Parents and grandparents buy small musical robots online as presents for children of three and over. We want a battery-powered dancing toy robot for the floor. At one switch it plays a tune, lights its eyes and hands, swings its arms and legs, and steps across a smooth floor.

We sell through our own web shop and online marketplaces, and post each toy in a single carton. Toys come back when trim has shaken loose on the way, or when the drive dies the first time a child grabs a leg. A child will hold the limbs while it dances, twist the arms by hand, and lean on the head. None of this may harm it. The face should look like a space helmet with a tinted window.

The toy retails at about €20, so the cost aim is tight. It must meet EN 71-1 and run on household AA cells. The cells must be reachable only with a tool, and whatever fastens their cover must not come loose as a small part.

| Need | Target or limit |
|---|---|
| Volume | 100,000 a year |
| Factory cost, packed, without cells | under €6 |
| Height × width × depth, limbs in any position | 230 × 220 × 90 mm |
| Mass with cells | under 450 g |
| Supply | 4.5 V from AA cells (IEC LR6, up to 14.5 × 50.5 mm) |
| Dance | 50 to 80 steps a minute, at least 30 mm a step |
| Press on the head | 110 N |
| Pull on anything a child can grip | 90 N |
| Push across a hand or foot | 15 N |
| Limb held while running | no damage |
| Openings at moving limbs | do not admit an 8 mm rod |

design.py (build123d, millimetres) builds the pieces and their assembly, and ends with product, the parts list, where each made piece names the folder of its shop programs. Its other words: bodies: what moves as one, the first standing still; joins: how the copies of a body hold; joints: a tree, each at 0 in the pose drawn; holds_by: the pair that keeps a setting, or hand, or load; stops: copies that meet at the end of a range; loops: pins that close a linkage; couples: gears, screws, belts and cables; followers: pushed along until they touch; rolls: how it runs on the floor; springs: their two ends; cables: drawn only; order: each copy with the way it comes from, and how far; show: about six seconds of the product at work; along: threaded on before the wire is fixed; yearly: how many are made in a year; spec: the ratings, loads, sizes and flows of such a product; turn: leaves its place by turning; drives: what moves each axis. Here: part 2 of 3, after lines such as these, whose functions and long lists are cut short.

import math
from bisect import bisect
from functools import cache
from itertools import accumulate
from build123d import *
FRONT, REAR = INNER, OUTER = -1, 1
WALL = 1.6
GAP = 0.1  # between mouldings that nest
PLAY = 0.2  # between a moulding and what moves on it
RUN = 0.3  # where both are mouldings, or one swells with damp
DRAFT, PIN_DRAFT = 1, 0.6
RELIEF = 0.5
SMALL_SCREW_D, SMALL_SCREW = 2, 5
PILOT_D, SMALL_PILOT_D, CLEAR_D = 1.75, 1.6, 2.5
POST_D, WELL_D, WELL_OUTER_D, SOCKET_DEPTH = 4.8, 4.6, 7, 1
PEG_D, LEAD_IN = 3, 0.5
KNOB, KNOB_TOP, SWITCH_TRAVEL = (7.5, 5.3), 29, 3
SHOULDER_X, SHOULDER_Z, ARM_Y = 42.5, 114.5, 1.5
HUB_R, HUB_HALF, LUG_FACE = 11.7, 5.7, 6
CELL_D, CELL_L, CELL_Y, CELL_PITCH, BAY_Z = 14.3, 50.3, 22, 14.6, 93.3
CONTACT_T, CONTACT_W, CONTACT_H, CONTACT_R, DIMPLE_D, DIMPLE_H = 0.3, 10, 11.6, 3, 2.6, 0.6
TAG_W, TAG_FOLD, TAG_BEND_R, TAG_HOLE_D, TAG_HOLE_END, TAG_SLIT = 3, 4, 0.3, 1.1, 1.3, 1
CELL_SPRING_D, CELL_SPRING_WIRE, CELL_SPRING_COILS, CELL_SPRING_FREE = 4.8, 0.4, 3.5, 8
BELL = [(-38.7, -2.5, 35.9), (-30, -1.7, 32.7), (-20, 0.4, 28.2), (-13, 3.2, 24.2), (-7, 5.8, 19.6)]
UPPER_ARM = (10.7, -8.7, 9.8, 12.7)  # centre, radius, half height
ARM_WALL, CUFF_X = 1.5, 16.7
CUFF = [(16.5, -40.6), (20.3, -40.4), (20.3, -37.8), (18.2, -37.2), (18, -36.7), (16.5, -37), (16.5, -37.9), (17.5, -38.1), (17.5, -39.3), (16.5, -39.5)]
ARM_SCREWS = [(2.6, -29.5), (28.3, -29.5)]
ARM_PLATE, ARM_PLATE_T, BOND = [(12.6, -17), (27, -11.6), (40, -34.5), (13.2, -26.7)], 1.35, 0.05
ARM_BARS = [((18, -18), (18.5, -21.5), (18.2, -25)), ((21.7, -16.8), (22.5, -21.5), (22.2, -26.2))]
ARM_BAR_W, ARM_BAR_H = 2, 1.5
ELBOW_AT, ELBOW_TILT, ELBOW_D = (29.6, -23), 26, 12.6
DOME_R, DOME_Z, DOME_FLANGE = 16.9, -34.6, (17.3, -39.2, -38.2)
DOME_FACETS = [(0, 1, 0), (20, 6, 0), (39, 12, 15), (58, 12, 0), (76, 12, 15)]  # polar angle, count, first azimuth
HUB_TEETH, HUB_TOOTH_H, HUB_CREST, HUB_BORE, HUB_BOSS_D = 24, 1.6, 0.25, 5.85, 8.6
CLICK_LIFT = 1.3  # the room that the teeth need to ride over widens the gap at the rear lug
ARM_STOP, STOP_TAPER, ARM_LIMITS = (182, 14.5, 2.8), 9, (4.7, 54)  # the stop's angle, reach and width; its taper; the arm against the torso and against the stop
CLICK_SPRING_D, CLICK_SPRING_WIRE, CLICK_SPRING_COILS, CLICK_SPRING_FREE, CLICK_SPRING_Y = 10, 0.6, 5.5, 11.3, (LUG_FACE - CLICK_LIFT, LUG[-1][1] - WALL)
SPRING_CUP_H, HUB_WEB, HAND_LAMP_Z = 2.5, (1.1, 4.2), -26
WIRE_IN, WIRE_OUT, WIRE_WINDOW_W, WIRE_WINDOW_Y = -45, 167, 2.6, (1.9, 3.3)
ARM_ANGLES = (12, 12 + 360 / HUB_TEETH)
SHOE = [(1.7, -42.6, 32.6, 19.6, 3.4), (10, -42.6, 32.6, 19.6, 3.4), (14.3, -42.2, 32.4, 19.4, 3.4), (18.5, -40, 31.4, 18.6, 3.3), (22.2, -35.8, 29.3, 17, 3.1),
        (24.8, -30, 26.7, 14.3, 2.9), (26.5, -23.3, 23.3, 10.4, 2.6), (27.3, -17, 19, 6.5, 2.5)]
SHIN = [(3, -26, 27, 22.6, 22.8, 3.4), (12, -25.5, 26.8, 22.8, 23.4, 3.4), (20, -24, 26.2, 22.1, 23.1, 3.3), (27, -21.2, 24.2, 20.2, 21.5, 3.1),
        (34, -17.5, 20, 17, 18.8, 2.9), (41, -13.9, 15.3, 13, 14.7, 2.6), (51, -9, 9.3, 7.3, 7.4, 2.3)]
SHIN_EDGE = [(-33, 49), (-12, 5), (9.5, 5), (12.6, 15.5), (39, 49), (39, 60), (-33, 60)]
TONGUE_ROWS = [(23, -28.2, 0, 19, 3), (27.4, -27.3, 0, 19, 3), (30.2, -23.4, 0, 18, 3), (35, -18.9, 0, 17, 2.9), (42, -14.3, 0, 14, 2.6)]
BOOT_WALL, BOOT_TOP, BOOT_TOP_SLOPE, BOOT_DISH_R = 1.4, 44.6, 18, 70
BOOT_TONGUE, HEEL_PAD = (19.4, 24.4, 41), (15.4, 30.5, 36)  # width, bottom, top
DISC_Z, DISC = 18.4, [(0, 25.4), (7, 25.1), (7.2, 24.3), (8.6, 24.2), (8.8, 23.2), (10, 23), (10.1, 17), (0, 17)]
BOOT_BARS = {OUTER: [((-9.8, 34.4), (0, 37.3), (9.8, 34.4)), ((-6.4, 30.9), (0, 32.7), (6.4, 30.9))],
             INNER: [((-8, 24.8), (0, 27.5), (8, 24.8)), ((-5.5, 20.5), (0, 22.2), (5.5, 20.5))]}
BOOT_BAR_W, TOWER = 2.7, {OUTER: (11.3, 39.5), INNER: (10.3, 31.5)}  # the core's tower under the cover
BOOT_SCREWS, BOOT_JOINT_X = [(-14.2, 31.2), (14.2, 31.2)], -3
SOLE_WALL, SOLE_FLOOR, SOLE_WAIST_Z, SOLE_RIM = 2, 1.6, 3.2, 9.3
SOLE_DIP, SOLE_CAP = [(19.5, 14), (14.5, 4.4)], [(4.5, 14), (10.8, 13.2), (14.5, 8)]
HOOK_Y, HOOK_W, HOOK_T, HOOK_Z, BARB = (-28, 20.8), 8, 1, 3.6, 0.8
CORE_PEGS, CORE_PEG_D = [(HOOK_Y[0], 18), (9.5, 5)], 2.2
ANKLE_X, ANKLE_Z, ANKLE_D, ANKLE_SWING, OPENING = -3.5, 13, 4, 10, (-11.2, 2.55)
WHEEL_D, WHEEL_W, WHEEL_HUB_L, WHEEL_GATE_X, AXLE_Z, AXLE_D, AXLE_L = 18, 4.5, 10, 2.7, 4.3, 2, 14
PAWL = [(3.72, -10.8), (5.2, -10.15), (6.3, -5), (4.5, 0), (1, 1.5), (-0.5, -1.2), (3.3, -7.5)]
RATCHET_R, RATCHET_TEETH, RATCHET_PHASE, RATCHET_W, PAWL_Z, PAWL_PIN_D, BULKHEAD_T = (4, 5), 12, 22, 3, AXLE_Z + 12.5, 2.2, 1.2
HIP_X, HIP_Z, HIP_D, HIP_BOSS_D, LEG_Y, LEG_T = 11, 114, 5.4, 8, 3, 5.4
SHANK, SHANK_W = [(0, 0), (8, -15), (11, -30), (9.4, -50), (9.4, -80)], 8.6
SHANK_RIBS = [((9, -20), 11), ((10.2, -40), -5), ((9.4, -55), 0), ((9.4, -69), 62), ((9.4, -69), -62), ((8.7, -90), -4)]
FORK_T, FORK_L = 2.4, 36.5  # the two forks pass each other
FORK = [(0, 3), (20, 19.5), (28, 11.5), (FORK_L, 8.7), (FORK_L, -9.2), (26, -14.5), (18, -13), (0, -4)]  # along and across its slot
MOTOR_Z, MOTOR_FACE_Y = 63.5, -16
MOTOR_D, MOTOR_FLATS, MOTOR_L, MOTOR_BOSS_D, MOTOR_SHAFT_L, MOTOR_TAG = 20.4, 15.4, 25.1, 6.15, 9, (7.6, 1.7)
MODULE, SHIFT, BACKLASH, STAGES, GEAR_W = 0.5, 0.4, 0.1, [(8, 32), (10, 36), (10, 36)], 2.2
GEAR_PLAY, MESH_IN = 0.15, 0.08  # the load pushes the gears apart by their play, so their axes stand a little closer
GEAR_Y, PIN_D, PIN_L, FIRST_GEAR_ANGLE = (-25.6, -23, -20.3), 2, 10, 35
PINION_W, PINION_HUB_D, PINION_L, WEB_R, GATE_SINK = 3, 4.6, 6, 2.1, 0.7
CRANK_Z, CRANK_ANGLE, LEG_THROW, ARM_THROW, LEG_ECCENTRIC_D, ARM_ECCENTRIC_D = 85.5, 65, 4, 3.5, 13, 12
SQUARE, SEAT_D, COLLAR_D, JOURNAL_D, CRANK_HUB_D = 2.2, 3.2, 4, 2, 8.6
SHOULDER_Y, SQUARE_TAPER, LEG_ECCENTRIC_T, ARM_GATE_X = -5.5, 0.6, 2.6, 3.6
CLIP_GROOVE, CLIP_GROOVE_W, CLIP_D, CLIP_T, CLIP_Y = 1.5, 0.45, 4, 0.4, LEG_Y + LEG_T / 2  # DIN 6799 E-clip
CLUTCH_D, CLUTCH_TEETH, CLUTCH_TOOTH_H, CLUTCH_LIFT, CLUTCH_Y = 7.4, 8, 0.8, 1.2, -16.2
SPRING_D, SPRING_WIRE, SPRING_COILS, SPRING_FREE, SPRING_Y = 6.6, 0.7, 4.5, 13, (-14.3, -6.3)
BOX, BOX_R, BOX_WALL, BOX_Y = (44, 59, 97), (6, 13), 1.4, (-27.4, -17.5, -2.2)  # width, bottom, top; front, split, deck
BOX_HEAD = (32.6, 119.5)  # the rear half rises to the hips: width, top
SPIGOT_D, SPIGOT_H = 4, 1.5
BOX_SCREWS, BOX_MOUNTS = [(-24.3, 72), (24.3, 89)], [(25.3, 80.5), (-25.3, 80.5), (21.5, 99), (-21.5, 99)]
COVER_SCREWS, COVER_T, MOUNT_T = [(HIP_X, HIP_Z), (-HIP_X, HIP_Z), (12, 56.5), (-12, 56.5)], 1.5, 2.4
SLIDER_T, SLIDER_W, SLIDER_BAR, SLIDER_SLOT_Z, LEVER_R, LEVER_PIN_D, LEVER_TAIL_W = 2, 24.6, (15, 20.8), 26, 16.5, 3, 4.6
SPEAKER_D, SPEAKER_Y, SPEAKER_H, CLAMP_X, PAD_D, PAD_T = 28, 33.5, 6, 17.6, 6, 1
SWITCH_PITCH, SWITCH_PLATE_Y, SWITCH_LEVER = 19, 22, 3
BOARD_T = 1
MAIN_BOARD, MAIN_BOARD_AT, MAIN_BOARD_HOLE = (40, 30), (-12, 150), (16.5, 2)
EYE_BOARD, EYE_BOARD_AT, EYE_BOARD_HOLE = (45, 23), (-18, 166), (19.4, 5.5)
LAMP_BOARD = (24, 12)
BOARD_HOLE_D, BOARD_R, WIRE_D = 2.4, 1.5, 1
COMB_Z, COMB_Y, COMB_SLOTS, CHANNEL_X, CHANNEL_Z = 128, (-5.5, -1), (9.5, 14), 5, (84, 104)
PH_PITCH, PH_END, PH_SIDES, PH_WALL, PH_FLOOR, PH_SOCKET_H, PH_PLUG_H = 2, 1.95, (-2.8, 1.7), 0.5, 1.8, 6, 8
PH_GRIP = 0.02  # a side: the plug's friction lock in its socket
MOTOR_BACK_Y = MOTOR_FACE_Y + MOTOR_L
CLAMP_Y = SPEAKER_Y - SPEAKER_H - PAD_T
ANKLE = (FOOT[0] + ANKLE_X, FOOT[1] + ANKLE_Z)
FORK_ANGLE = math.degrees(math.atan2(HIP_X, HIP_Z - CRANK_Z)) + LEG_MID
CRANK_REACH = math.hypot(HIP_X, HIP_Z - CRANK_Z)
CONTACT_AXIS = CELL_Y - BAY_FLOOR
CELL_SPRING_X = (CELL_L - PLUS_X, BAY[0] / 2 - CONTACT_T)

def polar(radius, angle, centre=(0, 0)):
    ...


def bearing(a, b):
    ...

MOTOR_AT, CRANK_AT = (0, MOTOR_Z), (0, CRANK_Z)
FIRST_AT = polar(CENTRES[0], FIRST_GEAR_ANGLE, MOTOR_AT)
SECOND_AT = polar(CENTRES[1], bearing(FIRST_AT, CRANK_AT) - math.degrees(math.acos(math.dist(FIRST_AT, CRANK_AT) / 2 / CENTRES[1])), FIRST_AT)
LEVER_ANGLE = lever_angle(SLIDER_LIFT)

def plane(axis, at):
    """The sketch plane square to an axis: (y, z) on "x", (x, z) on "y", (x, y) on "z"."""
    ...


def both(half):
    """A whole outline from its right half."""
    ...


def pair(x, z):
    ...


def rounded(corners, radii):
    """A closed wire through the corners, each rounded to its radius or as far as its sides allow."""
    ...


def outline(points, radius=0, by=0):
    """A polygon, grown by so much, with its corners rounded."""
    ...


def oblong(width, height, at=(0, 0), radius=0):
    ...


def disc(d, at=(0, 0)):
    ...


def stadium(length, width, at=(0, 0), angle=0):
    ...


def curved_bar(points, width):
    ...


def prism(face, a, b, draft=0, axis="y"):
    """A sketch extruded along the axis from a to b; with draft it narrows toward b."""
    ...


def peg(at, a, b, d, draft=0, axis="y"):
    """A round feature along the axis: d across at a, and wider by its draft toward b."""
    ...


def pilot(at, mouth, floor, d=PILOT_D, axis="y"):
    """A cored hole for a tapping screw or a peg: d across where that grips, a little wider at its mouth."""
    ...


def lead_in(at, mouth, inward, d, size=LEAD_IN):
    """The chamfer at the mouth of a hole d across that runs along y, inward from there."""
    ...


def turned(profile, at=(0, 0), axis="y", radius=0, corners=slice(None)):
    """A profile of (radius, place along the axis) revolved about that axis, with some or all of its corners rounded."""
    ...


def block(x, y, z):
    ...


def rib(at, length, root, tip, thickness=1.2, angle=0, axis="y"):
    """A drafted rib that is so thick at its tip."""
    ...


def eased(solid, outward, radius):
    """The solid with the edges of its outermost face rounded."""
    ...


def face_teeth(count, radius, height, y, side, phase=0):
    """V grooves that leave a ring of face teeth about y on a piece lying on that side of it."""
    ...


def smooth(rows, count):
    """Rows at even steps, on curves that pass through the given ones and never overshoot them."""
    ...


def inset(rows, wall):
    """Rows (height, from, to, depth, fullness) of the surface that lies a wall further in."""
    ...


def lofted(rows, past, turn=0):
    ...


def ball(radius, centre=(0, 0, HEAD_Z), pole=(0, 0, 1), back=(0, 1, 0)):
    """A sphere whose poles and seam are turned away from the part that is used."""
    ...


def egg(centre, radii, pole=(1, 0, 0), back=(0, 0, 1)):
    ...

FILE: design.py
# ---------------------------------------------------------------- arms: y = 0 is the seam, the origin is on the shoulder axis

@cache
def bell(wall=0, back=(-1, 0, 0)):
    """The forearm's cone, a wall in from its skin; its sections are circles."""
    rows = [(z, x0, x1, 0, 2) for z, x0, x1 in BELL]
    rows = inset(smooth([(rows[0][0] - (wall > 0), *rows[0][1:]), *rows[1:]], 10), wall)
    return Solid.make_loft([Wire.make_circle((x1 - x0) / 2, Plane(((x0 + x1) / 2, 0, z), x_dir=back, z_dir=(0, 0, 1))) for z, x0, x1, *_ in rows])


def upper_arm(side, wall=0):
    x, z, radius, height = UPPER_ARM
    return egg((x, 0, z), (radius - wall, radius - wall, height - wall), (-0.8, 0, 0.6), (0, -side, 0))


@cache
def arm_body(side, wall=0):
    """Forearm and upper arm, scooped out round the shoulder lug."""
    if side == REAR:
        return mirror(arm_body(FRONT, wall), Plane.XZ)
    with BuildPart() as body:
        add(bell(wall, (0, 1, 0)))
        add(upper_arm(FRONT, wall))
        add(peg((0, 0), 22, -22, 2 * (HUB_R + wall), DRAFT), mode=Mode.SUBTRACT)
    return body.part


def elbow(d):
    """The round boss on the outside of the forearm."""
    return Pos(ELBOW_AT[0], 0, ELBOW_AT[1]) * Rot(0, -ELBOW_TILT, 0) * peg((0, 0), -4, 6, d, axis="x")


def hub(side, phase):
    """Half a shoulder hub: a cup whose rim has face teeth. Their 46 degree flanks, acetal on ABS, greased, click over at 0.02 to 0.05 N m, before the crank's clutch slips."""
    back = HUB_HALF if side == FRONT else LUG_FACE - CLICK_LIFT
    rim, boss, floor = HUB_TOOTH_H / 2 - HUB_CREST, HUB_BOSS_D / 2, back - 1.3
    at_rim, at_floor = (HUB_R, HUB_R - GAP)[::side]
    profile = [(HUB_BORE / 2 + 0.06, GAP), (boss, GAP), (boss + GAP, floor), (HUB_R - 1.7, floor), (HUB_R - 1.6, -rim), (at_rim, -rim), (at_floor, back - 0.3), (HUB_R - 0.4, back),
               (HUB_BORE / 2 + 0.4, back), (HUB_BORE / 2, back - 0.4)]
    return turned([(r, side * y) for r, y in profile]).cut(*face_teeth(HUB_TEETH, HUB_R, HUB_TOOTH_H, side * 0.03, side, phase))


def wire_notches():
    """From the back of the hub, for the lamp's leads: the toothed rim runs on under them as a bridge."""
    return [prism(Rot(0, 0, angle) * oblong(length, WIRE_WINDOW_W + GAP, (HUB_R - 3.7 + length / 2, 0)), LUG_FACE, WIRE_WINDOW_Y[0], PIN_DRAFT) for angle, length in ((WIRE_IN, 3.9), (WIRE_OUT, 5))]


def wire_slit():
    """Through the arm's wall beside the hub; the leads' tie cannot pass it."""
    return prism(Rot(0, 0, WIRE_IN) * oblong(4, WIRE_WINDOW_W, (HUB_R + 2.05, 0)), -2, WIRE_WINDOW_Y[1], PIN_DRAFT)


def spring_cup():
    """On the back of the arm's hub: it centres the shoulder spring while the shells are closed."""
    r, low = CLICK_SPRING_D / 2 + GAP, CLICK_SPRING_Y[0]
    top = low + SPRING_CUP_H
    return turned([(r, low - GAP), (r + 0.05, top - LEAD_IN), (r + LEAD_IN, top), (r + 1.2, top), (r + 1.3, low - GAP)])


def arm_stop(by=0):
    """A tab on the hub that meets the shell from inside when the arm is lifted by hand. It is tapered and greased, for it slides on the shell's edge as the arm clicks back."""
    angle, reach, width = ARM_STOP
    return Rot(0, 0, angle) * oblong(4 + 2 * by, width + 2 * by, (reach - 2, 0), 0.6)


def hand_lamp_x():
    return sum(BELL[1][1:]) / 2


@cache
def arm_half(side):
    """A half of the left arm. The rear one has the screw wells and its half of the hub."""
    back = (0, -side, 0)
    with BuildPart() as room:
        add(arm_body(side, ARM_WALL))
        add([peg(at, -side * 3, side * 20, WELL_OUTER_D if side == REAR else POST_D + 0.6, PIN_DRAFT) for at in ARM_SCREWS], mode=Mode.SUBTRACT)
        # The seat of the lamp board
        length, width = LAMP_BOARD
        seat = (hand_lamp_x(), HAND_LAMP_Z - BOARD_T / 2)
        add(prism(oblong(width + 2.8, BOARD_T + 2.8, seat), side * 20, side * (length / 2 - 1.8), DRAFT), mode=Mode.SUBTRACT)
        add(prism(oblong(width + RELIEF, BOARD_T + 3 * GAP, seat), 0, side * (length + RELIEF) / 2))
    with BuildPart() as half:
        add(arm_body(side))
        add([prism(curved_bar(bar, ARM_BAR_W), 0, side * 25) & bell(-ARM_BAR_H, back) for bar in ARM_BARS])
        groove = prism(Pos(*ELBOW_AT) * Rot(0, 0, ELBOW_TILT) * oblong(12, 0.9), -9, 9) - bell(RELIEF - 2.2, back)
        add(eased(elbow(ELBOW_D) & bell(-2.2, (-1, 0, 0)), (1, 0, 0), 0.8) - groove)
        add([room.part, peg((CUFF_X, 0), CUFF[-1][1], CUFF[-4][1], 2 * CUFF[-2][0] + 0.3, axis="z")], mode=Mode.SUBTRACT)
        add(Pos(CUFF_X, 0, 0) * Rot(0, 0, 90 - side * 90) * turned(CUFF, axis="z", radius=1.1, corners=slice(1, 3)))
        add(block((-30, 60), (0, -side * 30), (-60, 30)), mode=Mode.SUBTRACT)
        if side == FRONT:
            add([pilot(at, 0, -7.5) for at in ARM_SCREWS], mode=Mode.SUBTRACT)
        else:
            add([turned([(0, -1), (CLEAR_D / 2, -1), (CLEAR_D / 2, WALL), (WELL_D / 2, WALL), (WELL_D / 2 + 0.2, 20), (0, 20)], at) for at in ARM_SCREWS], mode=Mode.SUBTRACT)
            low, high = HUB_WEB
            web = turned([(HUB_R - 1, low), (HUB_R + 1, low), (HUB_R + 1, high), (HUB_R - 1, high)])
            add([web & upper_arm(side, GAP), web & bell(GAP, back), prism(arm_stop(), low, high, STOP_TAPER)])
            add([hub(side, LEVER_ANGLE - ARM_ANGLES[0] + 180 / HUB_TEETH), spring_cup()])
            add([*wire_notches(), wire_slit()], mode=Mode.SUBTRACT)
    return half.part


def make_left_arm_front():
    return arm_half(FRONT)


def make_left_arm_rear():
    return arm_half(REAR)


def make_right_arm_front():
    return mirror(arm_half(FRONT), Plane.YZ)


def make_right_arm_rear():
    return mirror(arm_half(REAR), Plane.YZ)


def make_shoulder_lever():
    """The front half of the hub."""
    with BuildPart() as lever:
        add(hub(FRONT, 0))
        with BuildSketch(plane("y", -HUB_HALF + 0.05)):
            with Locations((-LEVER_R, 0)):
                Rectangle(LEVER_R - HUB_R + 1.2, LEVER_TAIL_W, align=(Align.MIN, Align.CENTER))
                Circle(LEVER_TAIL_W / 2)
        extrude(amount=-1.9, taper=DRAFT)
        add(peg((-LEVER_R, 0), -ARM_Y, 1 - HUB_HALF, LEVER_PIN_D - 0.05, PIN_DRAFT))
    return lever.part


def arm_plate_blank():
    """The plate before it is hollowed to fit the forearm."""
    with BuildPart() as blank:
        add(bell(-BOND - ARM_PLATE_T))
        add(prism(outline(ARM_PLATE, 1), 0, -22, PIN_DRAFT) + prism(outline(ARM_PLATE, 1), 0, 22, PIN_DRAFT), mode=Mode.INTERSECT)
        add([prism(curved_bar(bar, ARM_BAR_W + 2 * GAP), -25, 25) for bar in ARM_BARS] + [elbow(ELBOW_D + 2 * GAP)], mode=Mode.SUBTRACT)
    return blank.part


def make_arm_plate():
    """Snaps over the forearm's bars, which hold it while its solvent cement sets."""
    with BuildPart() as plate:
        add(arm_plate_blank())
        add(bell(-BOND), mode=Mode.SUBTRACT)
    return plate.part


def make_dome():
    radius, low, high = DOME_FLANGE
    facet = block((-12, 12), (-12, 12), (-DOME_R - 3, 0.45 - DOME_R))
    with BuildPart() as dome:
        add(ball(DOME_R, (0, 0, 0), (0, 1, 0), (0, 0, 1)))
        for tilt, count, first in DOME_FACETS:
            add([Rot(0, 0, first + k * 360 / count) * Rot(0, tilt, 0) * facet for k in range(count)], mode=Mode.SUBTRACT)
        add(block((-20, 20), (-20, 20), (low - DOME_Z + RELIEF, 20)), mode=Mode.SUBTRACT)
        add(peg((0, 0), low - DOME_Z, high - DOME_Z, 2 * radius, axis="z"))  # flange
        add(ball(DOME_R - 1.9, (0, 0, 0), (0, 1, 0), (0, 0, 1)), mode=Mode.SUBTRACT)
    return dome.part


# ---------------------------------------------------------------- boots: x = 0 is the seam, z = 0 the underside of the sole

def boot_loft(rows, side, past=1):
    """Rows (height, front, back, depth, fullness) lofted on one side of a boot's seam."""
    return lofted([(z, -back, -front, depth, n) if side == OUTER else (z, front, back, depth, n) for z, front, back, depth, n in rows], past, -90 * side)


@cache
def shoe(side, wall=0):
    """The navy shoe, shrunk all round by a wall."""
    (low, toe, heel, half, _), top = SHOE[0], SHOE[-1][0]
    middle, along, up = (toe + heel) / 2, 1 - 2 * wall / (heel - toe), 1 - wall / (top - low)
    rows = [(low + (z - low) * up, middle + (a - middle) * along, middle + (b - middle) * along, depth * (1 - wall / half), n) for z, a, b, depth, n in SHOE]
    return boot_loft(smooth([(low - (wall != 0), *rows[0][1:]), *rows[1:]], 20), side, 1 + abs(wall) / 4)


@cache
def shin(side, wall=0):
    rows = [(z, front, back, outward if side == OUTER else inward, n) for z, front, back, outward, inward, n in SHIN]
    return boot_loft(inset(smooth(rows, 14), wall), side, 1 + abs(wall) / 4)


def boot_dish(wall=0):
    x, z = polar(BOOT_DISH_R, 90 + BOOT_TOP_SLOPE, (0, BOOT_TOP))
    return ball(BOOT_DISH_R + wall, (x, 0, z), (0, 1, 0), (0, 0, 1))


def tower(side, wall=0):
    half, top = TOWER[side]
    plan = outline(both([(half, top + 4 * wall), (half, 17), (7, 7.3)]), by=-wall)
    return prism(plan, -side * 2, side * 30, PIN_DRAFT, "x") & shin(side, BOOT_WALL + 0.15 + wall)


def bulkheads():
    """Middle, bottom and top of the ribs that carry axles, pawl and ankle pins."""
    wheels = [(y + k * (WHEEL_HUB_L + BULKHEAD_T + 3 * GAP) / 2, 2.1, 30) for y in HOOK_Y for k in (-1, 1)]
    return wheels + [(k * (LEG_T + BULKHEAD_T + 2 * PLAY) / 2, 2.1, 24) for k in (-1, 1)]


def core_room(side, wall):
    room = (shoe(side, wall) & prism(oblong(100, 2 * (SHOE[-1][0] - wall) - 0.1), -side * 2, side * 25, DRAFT, "x")) + tower(side, wall)
    return room + peg((0, DISC_Z), 24.2 - wall, 12, 17 - 2 * wall, 2, "x") if side == OUTER else room

@cache
def boot_core(side):
    """A navy half of the left boot."""
    low, toe, heel, half, n = SHOE[0]
    with BuildPart() as room:
        add(core_room(side, BOOT_WALL))
        add([rib((y, (a + b) / 2), b - a, side * 26, -side * 3, BULKHEAD_T - GAP, 90, "x") for y, a, b in bulkheads()], mode=Mode.SUBTRACT)
        add([rib((y + k * (AXLE_L / 2 + GAP), AXLE_Z), 2.4, side * 26, -side * 3, BULKHEAD_T - GAP, 0, "x") for y in HOOK_Y for k in (-1, 1)], mode=Mode.SUBTRACT)  # end stops of the axles
        add([peg(at, -side * 3, side * 26, 4.2 if side == INNER else 3.4, PIN_DRAFT, "x") for at in CORE_PEGS], mode=Mode.SUBTRACT)
    with BuildPart() as core:
        add(shoe(side) & prism(oblong(100, 2 * SHOE[-1][0] - 0.1), -side, side * 25, DRAFT, "x"))
        add(tower(side))
        add([prism(curved_bar(bar, BOOT_BAR_W), side * 8, side * 30, axis="x") & shin(side, -GAP) for bar in BOOT_BARS[side]])
        if side == OUTER:
            add(turned(DISC, (0, DISC_Z), "x", 0.5, slice(-2)))
            add(prism(stadium(10, 1.3, (0, DISC_Z)), DISC[0][1] - 0.8, 30, axis="x"), mode=Mode.SUBTRACT)
        # Two sprung hooks that catch in the sole's notches
        ramp = boot_loft([(low, toe, heel, half + GAP, n), (HOOK_Z, toe, heel, half + GAP + BARB, n)], side)
        add([ramp & block((side * 12, side * 25), (y - HOOK_W / 2 + GAP, y + HOOK_W / 2 - GAP), (0, 5)) for y in HOOK_Y])
        add(room.part, mode=Mode.SUBTRACT)
        add([shoe(side, HOOK_T) & block((side * 11, side * 25), (y - HOOK_W / 2 - 0.4, y + HOOK_W / 2 + 0.4), (0, SOLE_RIM - 0.3)) for y in HOOK_Y], mode=Mode.SUBTRACT)
        add([block((side * 11, side * 25), (y + k * HOOK_W / 2, y + k * (HOOK_W / 2 + 0.9)), (0, SOLE_RIM - 0.3)) for y in HOOK_Y for k in (-1, 1)], mode=Mode.SUBTRACT)
        add(block((0, -side * 30), (-60, 60), (-10, 60)), mode=Mode.SUBTRACT)
        # Half bearings on the seam, and the pegs that line up the halves; covers and sole hold them together
        bearings = [peg((0, AXLE_Z), y - AXLE_L / 2 - GAP, y + AXLE_L / 2 + GAP, AXLE_D + 0.05) for y in HOOK_Y]
        bearings += [peg((0, PAWL_Z), HOOK_Y[1] - 6.8, HOOK_Y[1] + 6.8, PAWL_PIN_D + RUN)]
        add(bearings, mode=Mode.SUBTRACT)
        # The ankle's pins lie at the end of slots in the inner half; fingers of the outer half shut them in
        bore = ANKLE_D + RUN
        if side == OUTER:
            add([rib((y, ANKLE_Z), bore - PLAY, GAP, ANKLE_X + 1, BULKHEAD_T - GAP, 90, "x") - peg((ANKLE_X, ANKLE_Z), -5, 5, bore) for y, *_ in bulkheads()[-2:]])
            add([turned([(0, 1), (CORE_PEG_D / 2 + 0.01, 1), (CORE_PEG_D / 2 - 0.03, -2.6), (CORE_PEG_D / 2 - 0.3, -3), (0, -3)], at, "x") for at in CORE_PEGS])
        else:
            add(prism(stadium(bore - 2 * ANKLE_X, bore, (0, ANKLE_Z)), -5, 5), mode=Mode.SUBTRACT)
            add([pilot(at, 0, -9, CORE_PEG_D + GAP, "x") for at in CORE_PEGS], mode=Mode.SUBTRACT)
    return core.part


def cover_body(side, wall=0):
    """A cover, or its room a wall further in: the shin, cut to its edge and dished on top."""
    lid = boot_dish(wall) if side == INNER or not wall else Pos(0, 0, BOOT_TOP - wall) * Rot(0, DRAFT, 0) * block((-9, 30), (-30, 30), (0, 20))
    return (shin(side, wall) & prism(outline(SHIN_EDGE, 3.5 - wall, -wall), -side * 3, side * 30, DRAFT, "x")) - lid


def link_opening():
    return block(OPENING, (-LEG_T / 2 - PLAY, LEG_T / 2 + PLAY), (36, 55))


def cover_wells(d):
    return [peg(at, BOOT_JOINT_X - WALL, -30, d, PIN_DRAFT, "x") for at in BOOT_SCREWS]


@cache
def boot_cover(side):
    """A white half of the left boot."""
    with BuildPart() as room:
        add(cover_body(side, BOOT_WALL))
        tip, d = (BOOT_JOINT_X, POST_D) if side == OUTER else (BOOT_JOINT_X + SOCKET_DEPTH, WELL_OUTER_D)
        add([peg(at, tip, side * 30, d, PIN_DRAFT, "x") for at in BOOT_SCREWS], mode=Mode.SUBTRACT)
        if side == OUTER:
            add(rib(polar(3, 150, BOOT_SCREWS[0]), 4, 30, -1, 3.6, 150, "x"), mode=Mode.SUBTRACT)  # ties the front post to the wall
    with BuildPart() as cover:
        add(cover_body(side))
        # Tongue in front, pad behind
        width, low, high = BOOT_TONGUE
        shield = oblong(width, high - low - width / 2 + 2, (0, (high + low - width / 2 + 2) / 2), 2) + disc(width - 0.02, (0, high - width / 2))
        add(prism(shield.face(), -35, -8) & boot_loft(smooth(TONGUE_ROWS, 12), side, 1.1))
        width, low, high = HEEL_PAD
        add(prism(oblong(width, high - low, (0, (high + low) / 2), 1), 12, 30) & (Pos(0, 1.2, 0) * shin(side)))
        add(room.part, mode=Mode.SUBTRACT)
        add(shoe(side, -0.15), mode=Mode.SUBTRACT)
        add(block((0, -side * 30), (-60, 60), (-10, 60)), mode=Mode.SUBTRACT)
        # Windows for the link, the bars and the disc
        windows = [curved_bar(bar, BOOT_BAR_W + 2 * GAP) for bar in BOOT_BARS[side]] + [disc(2 * DISC[-2][0] + GAP, (0, DISC_Z))] * (side == OUTER)
        add([prism(window, side * 8, side * 30, axis="x") for window in windows], mode=Mode.SUBTRACT)
        add(link_opening(), mode=Mode.SUBTRACT)
        if side == OUTER:
            add([peg(at, BOOT_JOINT_X, 1, POST_D - 0.05, PIN_DRAFT, "x") for at in BOOT_SCREWS])
            add([pilot(at, BOOT_JOINT_X, 9, axis="x") for at in BOOT_SCREWS], mode=Mode.SUBTRACT)
        else:
            add([peg(at, 0, -30, CLEAR_D, axis="x") for at in BOOT_SCREWS] + [peg(at, BOOT_JOINT_X, 1, POST_D + PLAY, 2, "x") for at in BOOT_SCREWS], mode=Mode.SUBTRACT)
            add(cover_wells(WELL_D), mode=Mode.SUBTRACT)
    return cover.part


def make_left_outer_core():
    return boot_core(OUTER)


def make_left_inner_core():
    return boot_core(INNER)


def make_right_outer_core():
    return mirror(boot_core(OUTER), Plane.YZ)


def make_right_inner_core():
    return mirror(boot_core(INNER), Plane.YZ)


def make_left_outer_cover():
    return boot_cover(OUTER)


def make_left_inner_cover():
    return boot_cover(INNER)


def make_right_outer_cover():
    return mirror(boot_cover(OUTER), Plane.YZ)


def make_right_inner_cover():
    return mirror(boot_cover(INNER), Plane.YZ)


def sole_body(levels):
    """A ruled body through outlines at (height, distance outside the shoe)."""
    _, toe, heel, half, n = SHOE[0]

    def ring(z, out):
        points = []
        for k in range(40):
            c, s = polar(1, 9 * k)
            r = (abs(c) ** n + abs(s) ** n) ** (-1 / n)
            points.append(((half + out) * r * c, (toe + heel) / 2 + ((heel - toe) / 2 + out) * r * s, z))
        return Wire([Edge.make_spline(points, periodic=True, parameters=list(range(41)))])

    return Solid.make_loft([ring(*level) for level in levels], ruled=True)


def sole_notches():
    return [block((side * 15, side * 25), (y - HOOK_W / 2, y + HOOK_W / 2), (-2, HOOK_Z + 0.05)) for y in HOOK_Y for side in (1, -1)]


def make_sole():
    out = PLAY + SOLE_WALL
    with BuildPart() as sole:
        add(sole_body([(0, out - 1.2), (1.1, out - 0.15), (SOLE_WAIST_Z, out), (15, out - 0.7)]))
        add(sole_body([(SOLE_FLOOR, GAP), (16, GAP + 0.16)]), mode=Mode.SUBTRACT)
        # The rim stands high at toe and heel and dips under the ankle
        add(block((-25, 25), (-50, 45), (SOLE_RIM, 20)) - prism(outline(both(SOLE_CAP), 5), -55, 55), mode=Mode.SUBTRACT)
        add(prism(outline(both(SOLE_DIP), 0.8), -25, 25, axis="x"), mode=Mode.SUBTRACT)
        add(sole_notches(), mode=Mode.SUBTRACT)
        with BuildSketch():
            with Locations(*[(0, y) for y in HOOK_Y]):
                RectangleRounded(WHEEL_D + 0.6, WHEEL_HUB_L + 0.4, 1)  # wheel windows
        extrude(amount=SOLE_FLOOR, mode=Mode.SUBTRACT)
    return sole.part


def make_wheel():
    """Runs on its axle, with its tread toward the end of the boot; the ratchet is for the pawl at the heel."""
    end, rim, bore = WHEEL_HUB_L / 2, WHEEL_D / 2, (AXLE_D + PLAY) / 2
    back = end - 0.3
    front = back - WHEEL_W
    with BuildPart() as wheel:
        add(turned([(0, end), (2.1, end), (2.2, front + 1.5), (rim - 1.5, front + 1.5), (rim - 1.4, back), (rim - 0.6, back), (rim, back - 1.5), (rim, front + 1.5), (rim - 0.6, front),
                    (2.2, front), (2.1, -end), (0, -end)]))
        add(peg((WHEEL_GATE_X, 0), end - GATE_SINK, front + 1, 1.8, DRAFT))  # takes the gate, below the hub's face
        with BuildSketch(plane("y", front)):
            Polygon(*[polar(r, RATCHET_PHASE + k * 360 / RATCHET_TEETH) for k in range(RATCHET_TEETH) for r in RATCHET_R[::-1]], align=None)
        extrude(amount=RATCHET_W)
        add(turned([(0, -end), (bore + 0.2, -end), (bore, 0.3 - end), (bore, end), (0, end)]), mode=Mode.SUBTRACT)
    return wheel.part


def make_pawl():
    """Hangs on the ratchet of the heel wheel by its own weight, and lets it roll toward +x only."""
    end, back = WHEEL_HUB_L / 2, WHEEL_HUB_L / 2 - WHEEL_W - 0.9
    with BuildPart() as pawl:
        with BuildSketch(plane("y", back)):
            Polygon(*PAWL, align=None)
        extrude(amount=RATCHET_W - 0.8)
        add(turned([(0, -end - 1.5), (PAWL_PIN_D / 2, -end - 1.5), (PAWL_PIN_D / 2, -end), (1.7, -end), (1.8, back), (1.7, end), (PAWL_PIN_D / 2, end), (PAWL_PIN_D / 2, end + 1.5), (0, end + 1.5)]))
    return pawl.part


def make_leg_link():
    """Origin on the hip axis.  A press of 110 N on the head puts 40 MPa in the inner prong."""
    path = [*SHANK, ANKLE]

    def band(width):
        return [stadium(math.dist(a, b) + width, width, ((a[0] + b[0]) / 2, (a[1] + b[1]) / 2), bearing(a, b)) for a, b in zip(path, path[1:])]

    slot = LEG_ECCENTRIC_D + RUN
    with BuildPart() as link:
        with BuildSketch(Plane.XZ):
            add(band(SHANK_W))
            Circle(HIP_D / 2 + 2.6)
        extrude(amount=LEG_T / 2, both=True)
        with BuildSketch(plane("y", FORK_T - LEG_T / 2)):
            add(Rot(0, 0, 270 - FORK_ANGLE) * outline(FORK, 1))
            add(Rot(0, 0, 270 - FORK_ANGLE) * stadium(40, slot, (CRANK_REACH - LEG_THROW - slot / 2 + 19.7, 0)), mode=Mode.SUBTRACT)
        extrude(amount=FORK_T)
        with BuildSketch() as pockets:
            add(band(SHANK_W - 3.6))
            add([disc(HIP_D + 5.2), disc(SHANK_W, ANKLE)], mode=Mode.SUBTRACT)
            add([stadium(16, 1.4, at, angle) for at, angle in SHANK_RIBS], mode=Mode.SUBTRACT)
        add([prism(face, side * 0.8, side * LEG_T) for face in pockets.faces() for side in (FRONT, REAR)], mode=Mode.SUBTRACT)
        pin, reach = ANKLE_D / 2, LEG_T / 2 + PLAY + BULKHEAD_T + 0.4
        add(turned([(0, -reach), (pin - 0.3, -reach), (pin, 0.3 - reach), (pin, reach - 0.3), (pin - 0.3, reach), (0, reach)], ANKLE))
        add([peg((0, 0), -LEG_T, LEG_T, HIP_D + RUN + GAP), peg(ANKLE, -LEG_T, LEG_T, 1.6)], mode=Mode.SUBTRACT)
    return link.part


# ---------------------------------------------------------------- drive: every axis runs along y, and y is as in the body

def gear(teeth, shift):
    """An involute spur outline with a tooth on +x."""
    pitch, pressure = MODULE * teeth / 2, math.radians(20)
    base, root, tip = pitch * math.cos(pressure), pitch - MODULE * (1.25 - shift), pitch + MODULE * min(1 + shift, 1.25)

    def half(r):
        roll = math.acos(min(base / r, 1))
        return math.degrees((math.pi / 2 + 2 * shift * math.tan(pressure) - BACKLASH / MODULE / 2) / teeth + math.tan(pressure) - pressure - math.tan(roll) + roll)

    start, edges = max(base, root), []
    radii = [start + (tip - start) * f for f in (0, 0.2, 0.55, 1)]
    for k in range(teeth):
        a, b = k * 360 / teeth, (k + 1) * 360 / teeth
        edges += [Edge.make_spline([polar(r, a - half(r)) for r in radii]), Edge.make_line(polar(tip, a - half(tip)), polar(tip, a + half(tip))),
                  Edge.make_spline([polar(r, a + half(r)) for r in reversed(radii)])]
        floor = [polar(start, a + half(start)), polar(root, (a + b) / 2), polar(start, b - half(start))]
        if root < base:
            floor[1:2] = [polar(root, a + half(start)), polar(root, b - half(start))]
        edges += [Edge.make_line(p, q) for p, q in zip(floor, floor[1:])] if root < base else [Edge.make_line(floor[0], floor[-1])]
    return Face(Wire(edges))


def make_pinion():
    """Pressed on until the shaft's tip meets the floor of its bore. Its teeth are coned in front, to find their mesh."""
    front, back, bore, tip = GEAR_Y[0], GEAR_Y[0] + PINION_L, PIN_D - 0.04, MODULE * (STAGES[0][0] / 2 + 1.25)
    with BuildPart() as pinion:
        add(prism(gear(STAGES[0][0], SHIFT), front, front + PINION_W))
        add(turned([(tip - LEAD_IN, front), (tip + LEAD_IN, front), (tip + LEAD_IN, front + LEAD_IN)]), mode=Mode.SUBTRACT)
        add(peg((0, 0), front + PINION_W, back, PINION_HUB_D, -PIN_DRAFT))
        add([peg((0, 0), MOTOR_FACE_Y - MOTOR_SHAFT_L, back, bore), lead_in((0, 0), back, -1, bore, 0.3)], mode=Mode.SUBTRACT)
    return pinion.part


def compound_gear(stage, hub):
    """The wheel of one stage with the pinion of the next behind it; hub is the span of its spacer."""
    front = GEAR_Y[stage]
    with BuildPart() as wheel:
        add(prism(gear(STAGES[stage][1], -SHIFT), front, front + GEAR_W))
        add(prism(gear(STAGES[stage + 1][0], SHIFT), front + GEAR_W, GEAR_Y[stage + 1] + GEAR_W + PLAY))
        add(peg((0, 0), *hub, 3.8))
        add(turned([(WEB_R, front), (WEB_R, front + GATE_SINK), (MODULE * STAGES[stage][1] / 2 - 2.2, front + GATE_SINK), (MODULE * STAGES[stage][1] / 2 - 2.1, front)]), mode=Mode.SUBTRACT)
        add(peg((0, 0), -30, -10, PIN_D + GEAR_PLAY), mode=Mode.SUBTRACT)
    return wheel.part


def make_first_gear():
    return compound_gear(0, (GEAR_Y[0] - PLAY, GEAR_Y[0] + 1))


def make_second_gear():
    return compound_gear(1, (GEAR_Y[1] - PLAY, GEAR_Y[1] + 1))


def clutch_ring(side, back, phase):
    rim = CLUTCH_Y - side * (CLUTCH_TOOTH_H / 2 - GAP)
    ring = turned([(0, back), (CLUTCH_D / 2, back), (CLUTCH_D / 2, rim), (2.4, rim), (2.4, CLUTCH_Y + side * 0.6), (0, CLUTCH_Y + side * 0.6)])
    return ring.cut(*face_teeth(CLUTCH_TEETH, CLUTCH_D / 2, CLUTCH_TOOTH_H, CLUTCH_Y + side * 0.01, side, phase))


def make_output_gear():
    """Runs free on the crankshaft and drives it through the clutch teeth."""
    front = GEAR_Y[2]
    with BuildPart() as wheel:
        add(prism(gear(STAGES[2][1], -SHIFT), front, front + GEAR_W))
        add(clutch_ring(FRONT, front + GEAR_W, 0))
        add(turned([(3, front), (3, front + GATE_SINK), (6.8, front + GATE_SINK), (6.9, front)]), mode=Mode.SUBTRACT)
        add(peg((0, 0), -30, -10, SEAT_D + GEAR_PLAY), mode=Mode.SUBTRACT)
    return wheel.part


def two_flats(by=0):
    return (disc(SEAT_D + by) & oblong(2 * SEAT_D, SQUARE + by)).face()


def make_clutch_dog():
    """Slides on the shaft's two greased flats. Its 29 degree ramps ride over the gear's at about 65 mN m: three times the running torque, half the motor's stall."""
    with BuildPart() as dog:
        add(clutch_ring(REAR, SPRING_Y[0], 180 / CLUTCH_TEETH))
        add(peg((0, 0), SPRING_Y[0], SPRING_Y[1] - CLUTCH_LIFT, SPRING_D - 2 * SPRING_WIRE - GAP, -PIN_DRAFT))
        add(prism(two_flats(RUN + GAP), CLUTCH_Y, SPRING_Y[1], PIN_DRAFT), mode=Mode.SUBTRACT)
    return dog.part


def coil(d, span, wire=SPRING_WIRE):
    with BuildPart() as spring:
        with BuildSketch():
            Circle(d / 2)
            Circle(d / 2 - wire, mode=Mode.SUBTRACT)
        extrude(amount=span[1] - span[0])
    return spring.part


def make_clutch_spring():
    return coil(SPRING_D, SPRING_Y)


def make_shoulder_spring():
    """Lies in the rear lug and presses the arm's teeth into the lever's with 1.1 to 1.4 N."""
    return coil(CLICK_SPRING_D, CLICK_SPRING_Y, CLICK_SPRING_WIRE)


def crankshaft_steps():
    """Diameter and rear end of journal, collar, gear seat, the dog's flats, square and tail, from the front end."""
    return BOX_Y[0], [(SEAT_D - 0.6, GEAR_Y[1] - GAP), (COLLAR_D, GEAR_Y[2]), (SEAT_D, CLUTCH_Y - 0.6), ("flats", SHOULDER_Y), ("square", CLIP_Y), (JOURNAL_D, MOTOR_BACK_Y + COVER_T)]


def make_crankshaft():
    """The end of the flats is the arm eccentric's shoulder; the square's corners are coned down to the tail."""
    y, steps = crankshaft_steps()
    sections, corner = {"flats": two_flats(), "square": oblong(SQUARE, SQUARE)}, SQUARE / math.sqrt(2)
    with BuildPart() as shaft:
        for d, end in steps:
            with BuildSketch(plane("y", y)):
                add(sections[d]) if d in sections else Circle(d / 2)
            extrude(amount=y - end)
            y = end
        chamfer([e for end in (0, -1) for e in shaft.faces().sort_by(Axis.Y)[end].edges()], 0.3)
        add(turned([(corner + 0.01, CLIP_Y - SQUARE_TAPER), (corner + 0.01, CLIP_Y), (JOURNAL_D / 2, CLIP_Y)]), mode=Mode.SUBTRACT)
        with BuildSketch(plane("y", CLIP_Y)):
            Circle(JOURNAL_D)
            Circle(CLIP_GROOVE / 2, mode=Mode.SUBTRACT)
        extrude(amount=-CLIP_GROOVE_W, mode=Mode.SUBTRACT)
    return shaft.part


def arm_disc_y():
    return BOX_Y[2] + PLAY - 0.05, BOX_Y[2] + PLAY + SLIDER_T - GAP


def make_arm_eccentric():
    """Pressed on to the shaft's shoulder. Its hub is the crank's middle bearing and the seat of the clutch spring, and ends below the deck, where the slider cannot catch it."""
    (front, back), rim, hub_r, sunk = arm_disc_y(), ARM_ECCENTRIC_D / 2, CRANK_HUB_D / 2, BOX_Y[2] - RELIEF
    with BuildPart() as eccentric:
        add(turned([(0, SPRING_Y[1]), (hub_r - 0.4, SPRING_Y[1]), (hub_r, SPRING_Y[1] + 1), (hub_r, sunk), (0, sunk)]))
        add(prism((disc(CRANK_HUB_D) & disc(ARM_ECCENTRIC_D, (ARM_THROW, 0))).face(), sunk, front))
        add(turned([(0, front), (rim, front), (rim, back - 0.4), (rim - 0.4, back), (0, back)], (ARM_THROW, 0)))
        add(peg((0, 0), back, LEG_Y - LEG_T / 2 - 0.02, 4.1))
        add(prism(oblong(SQUARE - 0.08, SQUARE - 0.08), -10, 5), mode=Mode.SUBTRACT)
        add(peg((0, 0), SHOULDER_Y, SPRING_Y[1], SEAT_D + GAP, 30), mode=Mode.SUBTRACT)
        add(peg((ARM_GATE_X, 0), back - GATE_SINK, back, 2.4, 10), mode=Mode.SUBTRACT)  # the gate's well
    return eccentric.part


def make_leg_eccentric():
    """Cored out to a web, on which it is gated."""
    with BuildPart() as eccentric:
        with BuildSketch(Plane.XZ):
            with Locations((LEG_THROW, 0)):
                Circle(LEG_ECCENTRIC_D / 2)
            Rectangle(SQUARE + GAP, SQUARE + GAP, mode=Mode.SUBTRACT)
        extrude(amount=-LEG_ECCENTRIC_T)
        chamfer(eccentric.edges().filter_by(GeomType.CIRCLE), 0.4)  # so that the other leg's fork cannot catch on it
        add([peg((LEG_THROW + 1.7, 0), face + inward * GATE_SINK, face, 5.6, 10) for face, inward in ((0, 1), (LEG_ECCENTRIC_T, -1))], mode=Mode.SUBTRACT)
    return eccentric.part


def make_arm_slider():
    """A yoke on the arm eccentric; its two forked horns take the pins of the shoulder levers. Origin in the middle of the yoke."""
    half, (low, high), slot = SLIDER_W / 2, SLIDER_BAR, ARM_ECCENTRIC_D + RUN
    tip, jaw = SHOULDER_X - HUB_R - 1.6, LEVER_PIN_D / 2 + 2.3
    with BuildPart() as slider:
        with BuildSketch(Plane.XZ) as plan:
            Polygon(*both([(half, -slot / 2 - 2.8), (half, low), (20, low), (tip, SLIDER_SLOT_Z - jaw - 1), (tip, SLIDER_SLOT_Z + jaw), (21, SLIDER_SLOT_Z + jaw), (16.5, high)]), align=None)
            fillet(plan.vertices().filter_by(lambda v: abs(abs(v.X) - half) > 0.1 or v.Y < 0), 1)
            SlotOverall(slot + 2 * ARM_THROW + RELIEF, slot, mode=Mode.SUBTRACT)
            with Locations(*pair(tip, SLIDER_SLOT_Z)):
                SlotOverall(10.8, LEVER_PIN_D + RUN, mode=Mode.SUBTRACT)
            with Locations((0, 13.3)):
                SlotOverall(17, 7, mode=Mode.SUBTRACT)
        extrude(amount=-SLIDER_T)
    return slider.part


def box_outline(wall=0, head=False):
    width, low, high = BOX
    with BuildSketch() as plan:
        add(oblong(width - 2 * wall, high - low - 2 * wall, (0, (low + high) / 2)))
        fillet(plan.vertices().group_by(Axis.Y)[-1], BOX_R[0] - wall)
        fillet(plan.vertices().group_by(Axis.Y)[0], BOX_R[1] - wall)
        if head:
            add(oblong(BOX_HEAD[0] - 2 * wall - 1, BOX_HEAD[1] - low - 20 - wall, (0, (BOX_HEAD[1] - wall + low + 20) / 2), 4 - wall))
    return plan.face()


def motor_outline(by=0):
    return (disc(MOTOR_D + 2 * by, MOTOR_AT) & oblong(30, MOTOR_FLATS + 2 * by, MOTOR_AT)).face()


def box_ears(places, y0, y1):
    return [prism(stadium(11, 6.2, polar(2.4, bearing(at, (0, 82)), at), bearing(at, (0, 82))), y0, y1) for at in places]


def make_gearbox_front():
    front, split, _ = BOX_Y
    floor = front + BOX_WALL
    with BuildPart() as box:
        add(prism(box_outline(), split, front, DRAFT))
        fillet(box.faces().sort_by(Axis.Y)[0].edges(), 1.8)
        add(box_ears(BOX_SCREWS, split, split - SPIGOT_H - WALL))
        add(prism(box_outline(BOX_WALL), split, floor, DRAFT), mode=Mode.SUBTRACT)
        # Bearings of the two gear pins and the crankshaft, and the sockets of the rear half's spigots
        add([peg(FIRST_AT, front - 1.6, floor + GAP, 4.4), peg(SECOND_AT, GEAR_Y[1] - 2 * PLAY, floor, 4.4), peg(CRANK_AT, GEAR_Y[1] - PLAY, floor, 5.2)])
        holes = [peg(FIRST_AT, pin_y(0), split, PIN_D + 0.05), peg(SECOND_AT, pin_y(1), split, PIN_D + 0.05), peg(CRANK_AT, front, split, SEAT_D - 0.6 + GEAR_PLAY)]
        holes += [lead_in(FIRST_AT, floor + GAP, -1, PIN_D, 0.3), lead_in(SECOND_AT, GEAR_Y[1] - 2 * PLAY, -1, PIN_D, 0.3), lead_in(CRANK_AT, GEAR_Y[1] - PLAY, -1, SEAT_D - 0.6, 0.4)]
        holes += [peg(at, split - SPIGOT_H, split, SPIGOT_D + 0.03) for at in BOX_SCREWS]
        add(holes + [peg(at, front, split, CLEAR_D) for at in BOX_SCREWS], mode=Mode.SUBTRACT)
    return box.part


def pin_y(stage):
    return GEAR_Y[stage] - 2.4 - 0.4 * stage


def make_gearbox_rear():
    _, split, deck = BOX_Y
    floor, hip = deck - BOX_WALL, LEG_Y - LEG_T / 2 - GAP
    with BuildPart() as room:
        add(prism(box_outline(BOX_WALL, True), split, floor, DRAFT))
        add([prism(motor_outline(1.7), floor, split, PIN_DRAFT), rib((0, BOX[2] - BOX_WALL / 2), BOX_HEAD[0] - 1, floor, split, BOX_WALL - PLAY)], mode=Mode.SUBTRACT)
    with BuildPart() as box:
        add([prism(box_outline(0, True), split, deck, DRAFT), prism(motor_outline(1.8), split, deck, PIN_DRAFT)])
        add(box_ears(BOX_MOUNTS, split, split + MOUNT_T) + box_ears(BOX_SCREWS, split, split + WALL))
        add([peg(at, split + 6.5, split, POST_D, DRAFT) for at in BOX_SCREWS] + [peg(at, MOTOR_BACK_Y, split, POST_D - 0.2, PIN_DRAFT) for at in COVER_SCREWS[2:]])
        add(room.part, mode=Mode.SUBTRACT)
        # Two spigots round the screws line the halves up; a boss lengthens the crank's bearing
        r, nose = SPIGOT_D / 2, split - SPIGOT_H + GAP
        add([turned([(0, nose), (r - 0.4, nose), (r, nose + 0.6), (r, split), (0, split)], at) for at in BOX_SCREWS] + [peg(CRANK_AT, floor - WALL, floor, CRANK_HUB_D + 2.8, DRAFT)])
        # Posts of the gear pins, ribs that keep the output gear on its seat, hip posts, guide ribs of the slider
        add([peg(at, GEAR_Y[stage + 1] + GEAR_W + 2 * PLAY, floor, 4.3, PIN_DRAFT) for stage, at in enumerate((FIRST_AT, SECOND_AT))])
        add([rib(polar(8.1, angle, CRANK_AT), 2.8, floor, GEAR_Y[2] + GEAR_W + RUN, angle=angle) for angle in (30, 150, 270)])
        add([turned([(0, deck), (HIP_BOSS_D / 2 + GAP, deck), (HIP_BOSS_D / 2, hip), (HIP_D / 2 + 0.06, hip), (HIP_D / 2, hip + LEG_T + PLAY), (HIP_D / 2 - 0.3, MOTOR_BACK_Y), (0, MOTOR_BACK_Y)], at) for at in COVER_SCREWS[:2]])
        top = CRANK_Z - ARM_THROW + SLIDER_BAR[0] - GAP
        add([block((side * (SLIDER_W / 2 + PLAY), side * (SLIDER_W / 2 + 1.6)), (deck, deck + PLAY + SLIDER_T), (CRANK_Z - 11, top - 0.3)) for side in (1, -1)])
        # Motor pocket, bearings and screw holes
        holes = [prism(motor_outline(0.25), deck, MOTOR_FACE_Y, PIN_DRAFT), peg(MOTOR_AT, split, deck, MOTOR_BOSS_D + GAP), peg(CRANK_AT, split, deck, CRANK_HUB_D + RUN)]
        holes += [peg(at, -30, pin_y(stage) + PIN_L + GAP, PIN_D + 0.05) for stage, at in enumerate((FIRST_AT, SECOND_AT))] + [pilot(SECOND_AT, deck, pin_y(1) + PIN_L + 1.5, 2.2)]
        holes += [lead_in(at, GEAR_Y[stage + 1] + GEAR_W + 2 * PLAY, 1, PIN_D) for stage, at in enumerate((FIRST_AT, SECOND_AT))]
        holes += [prism(motor_outline(0.25 + LEAD_IN), deck, deck - 2 * LEAD_IN, 30), lead_in(MOTOR_AT, MOTOR_FACE_Y, -1, MOTOR_BOSS_D)]
        holes += [peg(at, split, split + MOUNT_T, CLEAR_D) for at in BOX_MOUNTS] + [pilot(at, nose, split + 7) for at in BOX_SCREWS]
        holes += [pilot(at, MOTOR_BACK_Y, 0.8) for at in COVER_SCREWS] + [pilot(at, split, -2, 2.6) for at in COVER_SCREWS[2:]] + [peg(at, hip - 1.4, floor - 1, 4.6, DRAFT) for at in COVER_SCREWS[:2]]
        add(holes, mode=Mode.SUBTRACT)
    return box.part


def motor_tags():
    return [(side * MOTOR_TAG[0], MOTOR_Z + side * MOTOR_TAG[1]) for side in (1, -1)]


def make_cover_plate():
    """Keeps the legs on their posts, carries the crankshaft's tail and holds the motor in its pocket."""
    back, legs = MOTOR_BACK_Y, LEG_Y + LEG_T / 2 + RUN
    (hip_x, hip_z), _, (low_x, low_z), _ = COVER_SCREWS
    with BuildPart() as plate:
        with BuildSketch(plane("y", back)) as plan:
            Polygon(*both([(hip_x + 4.5, hip_z + 4.5), (hip_x + 4.5, hip_z - 6), (9, hip_z - 14), (9, low_z + 22), (low_x + 3.5, low_z + 12), (low_x + 3.5, low_z - 3.5)]), align=None)
            fillet(plan.vertices(), 3.5)
        extrude(amount=-COVER_T)
        add([peg(at, legs, back, HIP_BOSS_D, DRAFT) for at in COVER_SCREWS[:2]] + [peg(CRANK_AT, CLIP_Y + CLIP_T + PLAY, back, 5, DRAFT), rib((0, CRANK_Z + 6), 36, back, back - 2, angle=90)])
        add([rib((CHANNEL_X + k * (WIRE_D + 0.5), z), 6, back + COVER_T, back + COVER_T + 1.6, 1, 90) for z in CHANNEL_Z for k in (-1, 1)])  # grip the motor's leads
        holes = [peg(at, legs, back, HIP_D + GAP) for at in COVER_SCREWS[:2]] + [peg(at, 0, 20, CLEAR_D) for at in COVER_SCREWS]
        add(holes + [peg(CRANK_AT, 0, 20, JOURNAL_D + PLAY), peg(MOTOR_AT, 0, 20, MOTOR_BOSS_D + GAP)] + [peg(at, 0, 20, 4) for at in motor_tags()], mode=Mode.SUBTRACT)
    return plate.part


# ---------------------------------------------------------------- electrics

def make_speaker_clamp():
    with BuildPart() as clamp:
        with BuildSketch(plane("y", CLAMP_Y)):
            SlotOverall(2 * CLAMP_X + 6, 6.4)
            with Locations(*pair(CLAMP_X, 0)):
                Circle(CLEAR_D / 2, mode=Mode.SUBTRACT)
        extrude(amount=WALL)
        with BuildSketch(plane("y", CLAMP_Y - WALL)):
            SlotOverall(2 * CLAMP_X - 7, 1.2)
        extrude(amount=1.5)
    return clamp.part


def contact_cells(width):
    return [0] if width == CONTACT_W else [-CELL_PITCH / 2, CELL_PITCH / 2]


def tag_length():
    """Of a tag before it is folded."""
    return WALL - TAG_BEND_R + math.pi / 2 * (TAG_BEND_R + CONTACT_T / 2) + TAG_FOLD - TAG_BEND_R - CONTACT_T

def contact(width, folded=True):
    """A plate in xy with a dimple and a tag for each cell; y = 0 stands on the bay's floor. The dimple meets a plus nub or centres a spring; the tag is folded under the floor."""
    cells, under, r = contact_cells(width), -WALL - 0.02, DIMPLE_D / 2
    with BuildPart() as plate:
        with BuildSketch() as plan:
            add(oblong(width, CONTACT_H, (0, CONTACT_H / 2)))
            fillet(plan.vertices().group_by(Axis.Y)[-1], CONTACT_R)
        extrude(amount=CONTACT_T)
        for x in cells:
            for low, mode in ((CONTACT_T, Mode.ADD), (0, Mode.SUBTRACT)):
                add(turned([(0, low), (r + DIMPLE_H, low), (r, low + DIMPLE_H), (0, low + DIMPLE_H)], (x, CONTACT_AXIS), "z"), mode=mode)
            if folded:
                corners = [(0, 0), (under - CONTACT_T, 0), (under - CONTACT_T, TAG_FOLD), (under, TAG_FOLD), (under, CONTACT_T), (0, CONTACT_T)]
                add(prism(Face(rounded([Vector(*c) for c in corners], [0, TAG_BEND_R + CONTACT_T, 0, 0, TAG_BEND_R, 0])), x - TAG_W / 2, x + TAG_W / 2, axis="x"))
                hole = peg((x, TAG_FOLD - TAG_HOLE_END), under, under - CONTACT_T, TAG_HOLE_D)
            else:
                add(block((x - TAG_W / 2, x + TAG_W / 2), (-tag_length(), 0), (0, CONTACT_T)))
                hole = peg((x, TAG_HOLE_END - tag_length()), 0, CONTACT_T, TAG_HOLE_D, axis="z")
            if width == CONTACT_W:
                add(hole, mode=Mode.SUBTRACT)
    return plate.part


def make_end_contact():
    return contact(CONTACT_W)


def make_bridge_contact():
    return contact(CONTACT_W + CELL_PITCH)


def make_cell_spring():
    """At a minus end: 3 N on a cell of 49.2, 4.1 N on one of 50.5, and still elastic when it is pressed solid."""
    return coil(CELL_SPRING_D, CELL_SPRING_X, CELL_SPRING_WIRE)


def bare_board(size, holes=()):
    with BuildPart() as board:
        with BuildSketch():
            RectangleRounded(*size, BOARD_R)
            for at in holes:
                add(disc(BOARD_HOLE_D, at), mode=Mode.SUBTRACT)
        extrude(amount=BOARD_T)
    return board.part


def make_main_board():
    return bare_board(MAIN_BOARD, pair(*MAIN_BOARD_HOLE))


def make_eye_board():
    return bare_board(EYE_BOARD, pair(*EYE_BOARD_HOLE))


def make_lamp_board():
    return bare_board(LAMP_BOARD)


# ---------------------------------------------------------------- bought parts

def make_motor():
    with BuildPart() as can:
        add(prism(motor_outline(), MOTOR_FACE_Y, MOTOR_BACK_Y))
        add([peg(MOTOR_AT, MOTOR_FACE_Y - 1.6, MOTOR_BACK_Y + 2.1, MOTOR_BOSS_D)] + [prism(oblong(0.4, 2, at), MOTOR_BACK_Y, MOTOR_BACK_Y + 2.8) for at in motor_tags()])
        add([peg(MOTOR_AT, MOTOR_FACE_Y - 2, MOTOR_BACK_Y + 1, PIN_D + GAP), peg(MOTOR_AT, MOTOR_FACE_Y + 3, MOTOR_BACK_Y - 6, 13.4)], mode=Mode.SUBTRACT)
    return can.part


def make_motor_rotor():
    with BuildPart() as rotor:
        add([peg((0, 0), MOTOR_FACE_Y - MOTOR_SHAFT_L, MOTOR_BACK_Y + 0.8, PIN_D), peg((0, 0), MOTOR_FACE_Y + 3.1, MOTOR_BACK_Y - 6.1, 12.8)])
    return rotor.part


def make_speaker():
    r = SPEAKER_D / 2
    with BuildPart() as speaker:
        with BuildSketch(Plane.XY):
            Polygon((0, -1.2), (4, -2), (r - 1.6, -0.5), (r - 1.6, 0), (r, 0), (r, -1.8), (7.5, -3.4), (6.5, -3.4), (6.5, -SPEAKER_H), (0, -SPEAKER_H), align=None)
        revolve(axis=Axis.Y)
    return speaker.part


def make_speaker_pad():
    """Foam 1.5 thick, squeezed by a third between the clamp and the magnet, so that the speaker cannot buzz."""
    with BuildPart() as pad:
        Cylinder(PAD_D / 2, PAD_T, align=(Align.CENTER, Align.CENTER, Align.MIN))
    return pad.part


def make_switch():
    with BuildPart() as case:
        with BuildSketch(Plane.XZ):
            RectangleRounded(SWITCH_PITCH + 4, 7, 2.5)
            with Locations(*pair(SWITCH_PITCH / 2, 0)):
                Circle(SMALL_SCREW_D / 2 + GAP, mode=Mode.SUBTRACT)
        extrude(amount=0.5)
        add([block((-6.3, 6.3), (0, -6), (-3.5, 3.5))] + [block((x - 0.7, x + 0.7), (-6, -9), (-0.25, 0.25)) for x in (-4, 0, 4)])
        travel = (SWITCH_LEVER + SWITCH_TRAVEL + GAP) / 2
        add([block((-travel, travel), (1, -1), (-1.6, 1.6)), block((-travel - 2, travel + 2), (-0.6, -3.2), (-2.6, 2.6))], mode=Mode.SUBTRACT)
    return case.part


def make_switch_slider():
    half = SWITCH_LEVER / 2
    with BuildPart() as slider:
        add([block((-half, half), (-1, 5.3), (-half, half)), block((-half - 1.9, half + 1.9), (-0.7, -3.1), (-2.5, 2.5))])
    return slider.part


def plug_pins(ways):
    return [(k - (ways - 1) / 2) * PH_PITCH for k in range(ways)]


def ph_block(ways, inward, z):
    """The JST PH outline, less a wall; the origin is in the middle of the pins."""
    half = plug_pins(ways)[-1] + PH_END - inward
    return block((-half, half), (PH_SIDES[0] + inward, PH_SIDES[1] - inward), z)


def ph_key(ways):
    half = plug_pins(ways)[-1] - 0.4
    return block((-half, half), (PH_SIDES[0], 0), (PH_FLOOR, PH_PLUG_H))


def make_socket(ways):
    with BuildPart() as socket:
        add(ph_block(ways, 0, (0, PH_SOCKET_H)))
        add([ph_block(ways, PH_WALL, (PH_FLOOR, PH_SOCKET_H)), ph_key(ways)], mode=Mode.SUBTRACT)
    return socket.part


def make_plug(ways):
    with BuildPart() as plug:
        add([ph_block(ways, PH_WALL - PH_GRIP, (PH_FLOOR, PH_PLUG_H)), ph_block(ways, 0, (PH_PLUG_H - 1, PH_PLUG_H)), ph_key(ways)])
        add([peg((x, 0), PH_PLUG_H - 3, PH_PLUG_H, WIRE_D + PLAY, axis="z") for x in plug_pins(ways)], mode=Mode.SUBTRACT)
    return plug.part


def make_cell():
    r = CELL_D / 2
    with BuildPart() as cell:
        with BuildSketch(Plane.XZ):
            Polygon((0, 0), (r - 0.4, 0), (r, 0.5), (r, CELL_L - 1.7), (r - 0.4, CELL_L - 1.2), (2.55, CELL_L - 1.2), (2.55, CELL_L), (0, CELL_L), align=None)
        revolve(axis=Axis.Z)
    return cell.part


def make_dowel(length):
    with BuildPart() as pin:
        Cylinder(PIN_D / 2, length, align=(Align.CENTER, Align.CENTER, Align.MIN))
        chamfer(pin.edges().filter_by(GeomType.CIRCLE), 0.2)
    return pin.part


def make_clip():
    with BuildPart() as clip:
        with BuildSketch():
            Circle(CLIP_D / 2)
            Circle(CLIP_GROOVE / 2, mode=Mode.SUBTRACT)
            Rectangle(CLIP_D, 0.85 * CLIP_GROOVE, align=(Align.MIN, Align.CENTER), mode=Mode.SUBTRACT)
        extrude(amount=CLIP_T)
    return clip.part
